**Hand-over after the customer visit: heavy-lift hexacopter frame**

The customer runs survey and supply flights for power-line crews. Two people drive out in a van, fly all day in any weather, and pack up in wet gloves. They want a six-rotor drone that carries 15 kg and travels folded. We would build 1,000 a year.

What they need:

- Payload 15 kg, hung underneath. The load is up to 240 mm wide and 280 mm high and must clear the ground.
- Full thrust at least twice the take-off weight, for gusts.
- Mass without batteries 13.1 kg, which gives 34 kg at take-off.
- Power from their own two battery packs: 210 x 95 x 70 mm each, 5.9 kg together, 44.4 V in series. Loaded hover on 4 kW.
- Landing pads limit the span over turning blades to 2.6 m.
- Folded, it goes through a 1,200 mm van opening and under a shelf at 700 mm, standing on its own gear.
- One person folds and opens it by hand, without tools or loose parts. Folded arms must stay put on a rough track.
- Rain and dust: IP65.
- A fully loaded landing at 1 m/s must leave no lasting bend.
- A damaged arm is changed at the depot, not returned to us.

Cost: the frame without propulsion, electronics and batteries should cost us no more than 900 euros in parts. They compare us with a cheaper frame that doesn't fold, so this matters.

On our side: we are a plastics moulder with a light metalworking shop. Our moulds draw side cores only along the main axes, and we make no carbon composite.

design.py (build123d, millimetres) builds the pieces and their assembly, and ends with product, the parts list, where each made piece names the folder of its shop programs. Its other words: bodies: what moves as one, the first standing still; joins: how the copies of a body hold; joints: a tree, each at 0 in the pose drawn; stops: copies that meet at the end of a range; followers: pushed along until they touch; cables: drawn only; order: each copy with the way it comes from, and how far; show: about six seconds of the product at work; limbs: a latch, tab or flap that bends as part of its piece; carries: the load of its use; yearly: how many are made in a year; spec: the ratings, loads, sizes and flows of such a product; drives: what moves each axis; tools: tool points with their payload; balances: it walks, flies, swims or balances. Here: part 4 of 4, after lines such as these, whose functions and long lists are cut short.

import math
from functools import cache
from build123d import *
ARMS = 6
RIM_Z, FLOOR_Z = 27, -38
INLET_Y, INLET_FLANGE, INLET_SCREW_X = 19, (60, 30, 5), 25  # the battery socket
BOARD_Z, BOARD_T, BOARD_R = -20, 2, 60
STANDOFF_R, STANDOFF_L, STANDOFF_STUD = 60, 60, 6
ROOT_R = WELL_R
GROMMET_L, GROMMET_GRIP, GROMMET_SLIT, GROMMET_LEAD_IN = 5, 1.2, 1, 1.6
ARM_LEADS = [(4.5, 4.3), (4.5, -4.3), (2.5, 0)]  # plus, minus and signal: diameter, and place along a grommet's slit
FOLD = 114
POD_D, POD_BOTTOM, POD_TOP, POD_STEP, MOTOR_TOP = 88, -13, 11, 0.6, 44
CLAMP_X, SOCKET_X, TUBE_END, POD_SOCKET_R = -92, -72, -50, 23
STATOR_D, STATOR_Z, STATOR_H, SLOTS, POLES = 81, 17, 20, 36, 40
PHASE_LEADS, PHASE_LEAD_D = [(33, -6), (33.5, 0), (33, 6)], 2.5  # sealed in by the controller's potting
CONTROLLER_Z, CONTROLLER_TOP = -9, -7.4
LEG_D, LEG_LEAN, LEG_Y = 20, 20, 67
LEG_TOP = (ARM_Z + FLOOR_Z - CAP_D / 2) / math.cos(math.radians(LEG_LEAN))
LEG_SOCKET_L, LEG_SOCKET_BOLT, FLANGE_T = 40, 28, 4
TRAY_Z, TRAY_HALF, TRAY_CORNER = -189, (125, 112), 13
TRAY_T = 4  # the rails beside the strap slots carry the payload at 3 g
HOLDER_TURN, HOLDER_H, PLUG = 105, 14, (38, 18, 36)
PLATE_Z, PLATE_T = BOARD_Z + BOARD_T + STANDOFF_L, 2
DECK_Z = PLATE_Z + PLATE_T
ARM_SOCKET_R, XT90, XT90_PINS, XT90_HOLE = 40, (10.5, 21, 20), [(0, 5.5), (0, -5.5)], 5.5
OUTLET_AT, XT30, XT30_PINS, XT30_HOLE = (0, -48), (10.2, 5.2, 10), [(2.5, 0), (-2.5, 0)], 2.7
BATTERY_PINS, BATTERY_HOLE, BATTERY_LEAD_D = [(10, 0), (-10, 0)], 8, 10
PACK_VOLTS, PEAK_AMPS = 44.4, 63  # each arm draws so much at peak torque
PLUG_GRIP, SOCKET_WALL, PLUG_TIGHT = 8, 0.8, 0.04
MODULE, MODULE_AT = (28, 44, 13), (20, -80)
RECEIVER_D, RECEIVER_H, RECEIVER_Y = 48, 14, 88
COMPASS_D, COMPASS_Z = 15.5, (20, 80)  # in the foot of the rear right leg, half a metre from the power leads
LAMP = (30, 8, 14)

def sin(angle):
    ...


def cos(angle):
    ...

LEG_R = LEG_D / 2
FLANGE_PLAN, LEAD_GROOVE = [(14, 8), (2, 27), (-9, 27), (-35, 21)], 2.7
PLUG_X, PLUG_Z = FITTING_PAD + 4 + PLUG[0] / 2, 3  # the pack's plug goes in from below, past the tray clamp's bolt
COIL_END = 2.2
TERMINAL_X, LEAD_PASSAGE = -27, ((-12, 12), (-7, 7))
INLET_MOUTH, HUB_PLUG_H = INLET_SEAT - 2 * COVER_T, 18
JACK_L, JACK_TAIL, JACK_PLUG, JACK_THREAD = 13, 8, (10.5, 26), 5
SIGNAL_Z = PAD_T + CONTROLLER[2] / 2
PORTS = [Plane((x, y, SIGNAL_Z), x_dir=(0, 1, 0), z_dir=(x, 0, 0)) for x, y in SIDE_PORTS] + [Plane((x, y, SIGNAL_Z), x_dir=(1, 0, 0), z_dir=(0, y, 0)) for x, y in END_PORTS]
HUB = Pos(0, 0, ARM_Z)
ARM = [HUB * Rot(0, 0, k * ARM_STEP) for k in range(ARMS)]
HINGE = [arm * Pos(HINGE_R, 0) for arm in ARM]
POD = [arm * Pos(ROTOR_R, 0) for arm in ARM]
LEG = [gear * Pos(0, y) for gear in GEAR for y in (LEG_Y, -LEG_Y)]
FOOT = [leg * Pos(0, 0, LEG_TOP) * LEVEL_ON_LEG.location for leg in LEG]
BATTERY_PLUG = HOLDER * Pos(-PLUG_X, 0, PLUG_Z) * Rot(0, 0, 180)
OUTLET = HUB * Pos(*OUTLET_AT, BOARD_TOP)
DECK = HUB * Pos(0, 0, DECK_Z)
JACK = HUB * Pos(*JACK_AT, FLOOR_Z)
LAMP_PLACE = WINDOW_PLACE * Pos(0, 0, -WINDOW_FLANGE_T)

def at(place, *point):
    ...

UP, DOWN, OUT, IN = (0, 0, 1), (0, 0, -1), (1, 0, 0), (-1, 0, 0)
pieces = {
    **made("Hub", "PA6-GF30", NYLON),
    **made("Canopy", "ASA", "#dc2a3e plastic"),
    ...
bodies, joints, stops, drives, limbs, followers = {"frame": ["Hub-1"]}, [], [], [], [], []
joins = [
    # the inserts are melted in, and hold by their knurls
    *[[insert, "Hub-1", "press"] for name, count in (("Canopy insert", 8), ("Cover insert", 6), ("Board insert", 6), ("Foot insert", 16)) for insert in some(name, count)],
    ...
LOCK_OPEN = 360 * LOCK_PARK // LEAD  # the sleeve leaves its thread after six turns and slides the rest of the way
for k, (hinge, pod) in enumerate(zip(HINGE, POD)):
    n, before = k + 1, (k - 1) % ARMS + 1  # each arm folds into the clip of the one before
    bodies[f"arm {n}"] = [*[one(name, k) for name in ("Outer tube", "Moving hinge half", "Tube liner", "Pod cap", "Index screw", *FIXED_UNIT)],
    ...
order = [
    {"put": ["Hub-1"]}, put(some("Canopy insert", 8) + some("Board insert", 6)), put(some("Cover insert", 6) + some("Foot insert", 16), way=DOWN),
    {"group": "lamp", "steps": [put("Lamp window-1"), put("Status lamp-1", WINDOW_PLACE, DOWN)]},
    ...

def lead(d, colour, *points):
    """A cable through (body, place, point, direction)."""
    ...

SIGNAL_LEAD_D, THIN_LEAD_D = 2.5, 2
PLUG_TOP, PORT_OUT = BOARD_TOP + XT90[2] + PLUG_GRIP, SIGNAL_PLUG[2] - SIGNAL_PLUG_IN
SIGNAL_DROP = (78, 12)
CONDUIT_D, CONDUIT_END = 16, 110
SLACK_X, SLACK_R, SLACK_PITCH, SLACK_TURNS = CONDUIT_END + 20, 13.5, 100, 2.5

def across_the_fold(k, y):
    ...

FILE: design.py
def down_the_arm(k, y):
    """A lead's way from the hub's well through both grommets to the motor controller's terminal."""
    body, start, turn = f"arm {k + 1}", math.degrees(math.acos(y / ARM_LEADS[0][1])), 2 * math.pi * SLACK_R / SLACK_PITCH
    helix = [(body, HINGE[k], (SLACK_X + SLACK_PITCH * a / 360, SLACK_R * cos(start + a), SLACK_R * sin(start + a)), (1, -turn * sin(start + a), turn * cos(start + a)))
             for a in range(90, round(360 * SLACK_TURNS) - 89, 90)]
    return [("frame", ARM[k], (ROOT_R, y, 0), OUT), *across_the_fold(k, y), *helix,
            (body, POD[k], (TUBE_END - 2 * GROMMET_L, y, 0), OUT), (body, POD[k], (TERMINAL_X, y, 0), OUT)]


cables = []
for k, (arm, pod) in enumerate(zip(ARM, POD)):
    body, port = f"arm {k + 1}", DECK * PORTS[k].location
    for (_, pin), (d, y), colour in zip(XT90_PINS, ARM_LEADS, ("red", "black")):
        cables += [lead(d, colour, ("frame", arm, (ARM_SOCKET_R, pin, PLUG_TOP), UP), ("frame", arm, (ARM_SOCKET_R + 16, pin, PLUG_TOP + 16), OUT), *down_the_arm(k, y))]
    d, y = ARM_LEADS[2]
    aside = SIGNAL_DROP[1] * (1 if k % 3 == 2 else -1)  # past the plate's edge
    cables += [lead(d, "grey", ("frame", port, (0, 0, PORT_OUT), UP), ("frame", arm, (SIGNAL_DROP[0] - 12, aside, DECK_Z + SIGNAL_Z - 1), OUT),
                    ("frame", arm, (SIGNAL_DROP[0], aside, PLATE_Z - 3), DOWN), *down_the_arm(k, y)),
               lead(CONDUIT_D, "black", *across_the_fold(k, 0))]
    cables += [lead(PHASE_LEAD_D, "black", (body, pod, (x, y, CONTROLLER_TOP), UP), (body, pod, (x, y, STATOR_Z - COIL_END - 0.8), UP)) for x, y in PHASE_LEADS]
UNDER_HUB = INLET_MOUTH + BOARD_Z - HUB_PLUG_H + BATTERY_LEAD_D / 2 + 1
for x, _ in BATTERY_PINS:
    y = LEG_Y + PLUG_X + x
    cables += [lead(BATTERY_LEAD_D, "black", ("frame", HUB, (x, INLET_Y + PLUG[1] / 2, UNDER_HUB), (0, 1, 0)), ("frame", HUB, (-60, y, UNDER_HUB - 12), IN),
                    ("frame", HUB, (-95, y, UNDER_HUB - 16), (-1, 0, -0.2)), ("frame", BATTERY_PLUG, (x, 0, PLUG[2] / 2), DOWN))]
COMPASS_PORT, NOSE_PORT, POWER_PORT, LAMP_PORT, RADIO_PORT = (DECK * port.location for port in PORTS[ARMS:])
MODULE_FRONT, MODULE_BACK = MODULE_AT[1] + MODULE[1] / 2, MODULE_AT[1] - MODULE[1] / 2
BESIDE_BOLTS = LEG_R / 2
cables += [
    lead(SIGNAL_LEAD_D, "black", ("frame", LEG[1], (BESIDE_BOLTS, 0, COMPASS_Z[1]), UP), ("frame", LEG[1], (BESIDE_BOLTS, 0, LEG_TOP - LEG_SOCKET_BOLT + 5), UP),
         ("frame", FOOT[1], (-LEG_R, 0, -LEAD_GROOVE / 2), IN), ("frame", FOOT[1], (FLANGE_PLAN[-1][0] - 5, 0, -LEAD_GROOVE / 2), IN),
         ("frame", JACK, (24, -26, -30), (-0.3, 0.6, -1)), ("frame", JACK, (9, -9, -47), (-1, 1, 0)), ("frame", JACK, (0, 0, JACK_THREAD - JACK_L - JACK_PLUG[1]), UP)),
    lead(SIGNAL_LEAD_D, "black", ("frame", JACK, (0, 0, JACK_TAIL), UP), ("frame", JACK, (28, -4, JACK_TAIL + 5), OUT), ("frame", HUB, (BOARD_R + 14, -22, 0), UP),
         ("frame", DECK, (BOARD_R + 14, -22, -4), UP), ("frame", DECK, (BOARD_R, -20, SIGNAL_Z), IN), ("frame", COMPASS_PORT, (0, 0, PORT_OUT), DOWN)),
    lead(SIGNAL_LEAD_D, "black", ("frame", NOSE_PORT, (0, 0, PORT_OUT), UP), ("frame", DECK, (0, RECEIVER_Y - RECEIVER_D / 2, SIGNAL_Z - 1), (0, 1, 0))),
    *[lead(SIGNAL_LEAD_D, "black", ("frame", port, (0, 0, PORT_OUT), UP), ("frame", DECK, (x, MODULE_FRONT, SIGNAL_Z - 1), (0, -1, 0))) for port, x in ((POWER_PORT, -16), (RADIO_PORT, 16))],
    lead(SIGNAL_LEAD_D, "black", ("frame", LAMP_PORT, (0, 0, PORT_OUT), UP), ("frame", DECK, (0, MODULE_BACK, SIGNAL_Z - 2), (0, -1, 0)), ("frame", LAMP_PLACE, (0, LAMP[2] / 2 + 2, -LAMP[1] / 2), (0, -1, 0))),
    *[lead(THIN_LEAD_D, colour, ("frame", OUTLET, (x, 0, XT30[2] + PLUG_GRIP), UP), ("frame", HUB, (x - 12, -STANDOFF_R, RIM_Z - 5), (-0.3, -1, 0.6)),
           ("frame", HUB, (x - 17, -100, RIM_Z + 6), (0, -1, 0)), ("frame", DECK, (x - MODULE_AT[0], MODULE_BACK - 16, -1), UP),
           ("frame", DECK, (x - MODULE_AT[0], MODULE_BACK, 8), (0, 1, 0))) for (x, _), colour in zip(XT30_PINS, ("red", "black"))],
]


def every(joint, value, ends=("",)):
    return {f"{joint} {k + 1}{end}": value for k in range(ARMS) for end in ends}


product = {
    "name": "Ring-folding hexacopter, 15 kg payload",
    "yearly": 1000,
    "pieces": pieces,
    "bodies": bodies,
    "joins": joins,
    "joints": joints,
    "stops": stops,
    "limbs": limbs,
    "followers": followers,
    "drives": drives,
    "tools": [{"on": "Battery tray-1", "at": at(HUB, 0, 0, TRAY_Z - TRAY_T), "payload_kg": 15}],
    "balances": True,  # it flies
    "cables": cables,
    "order": order,
    "show": [
        {"move": every("rotor", 1440), "seconds": 2.5, "steady": True},
        {"move": {**every("blade", 90, "ab"), **every("lock", LOCK_OPEN)}, "seconds": 1.5},
        {"move": every("fold", FOLD), "seconds": 2},
    ],
    "carries": [{"on": ["Battery tray-1"], "newtons": 205}],  # payload and two batteries
    "spec": {"size": [1690, None, 600], "grams": 13100, "volts": PACK_VOLTS, "watts": 4000, "ip": 65,
             "loads": [{"on": "Rotor bell-1", "newtons": 150, "way": UP, "at": at(POD[0], 0, 0, MOTOR_TOP)}]},  # a rotor's full thrust
}
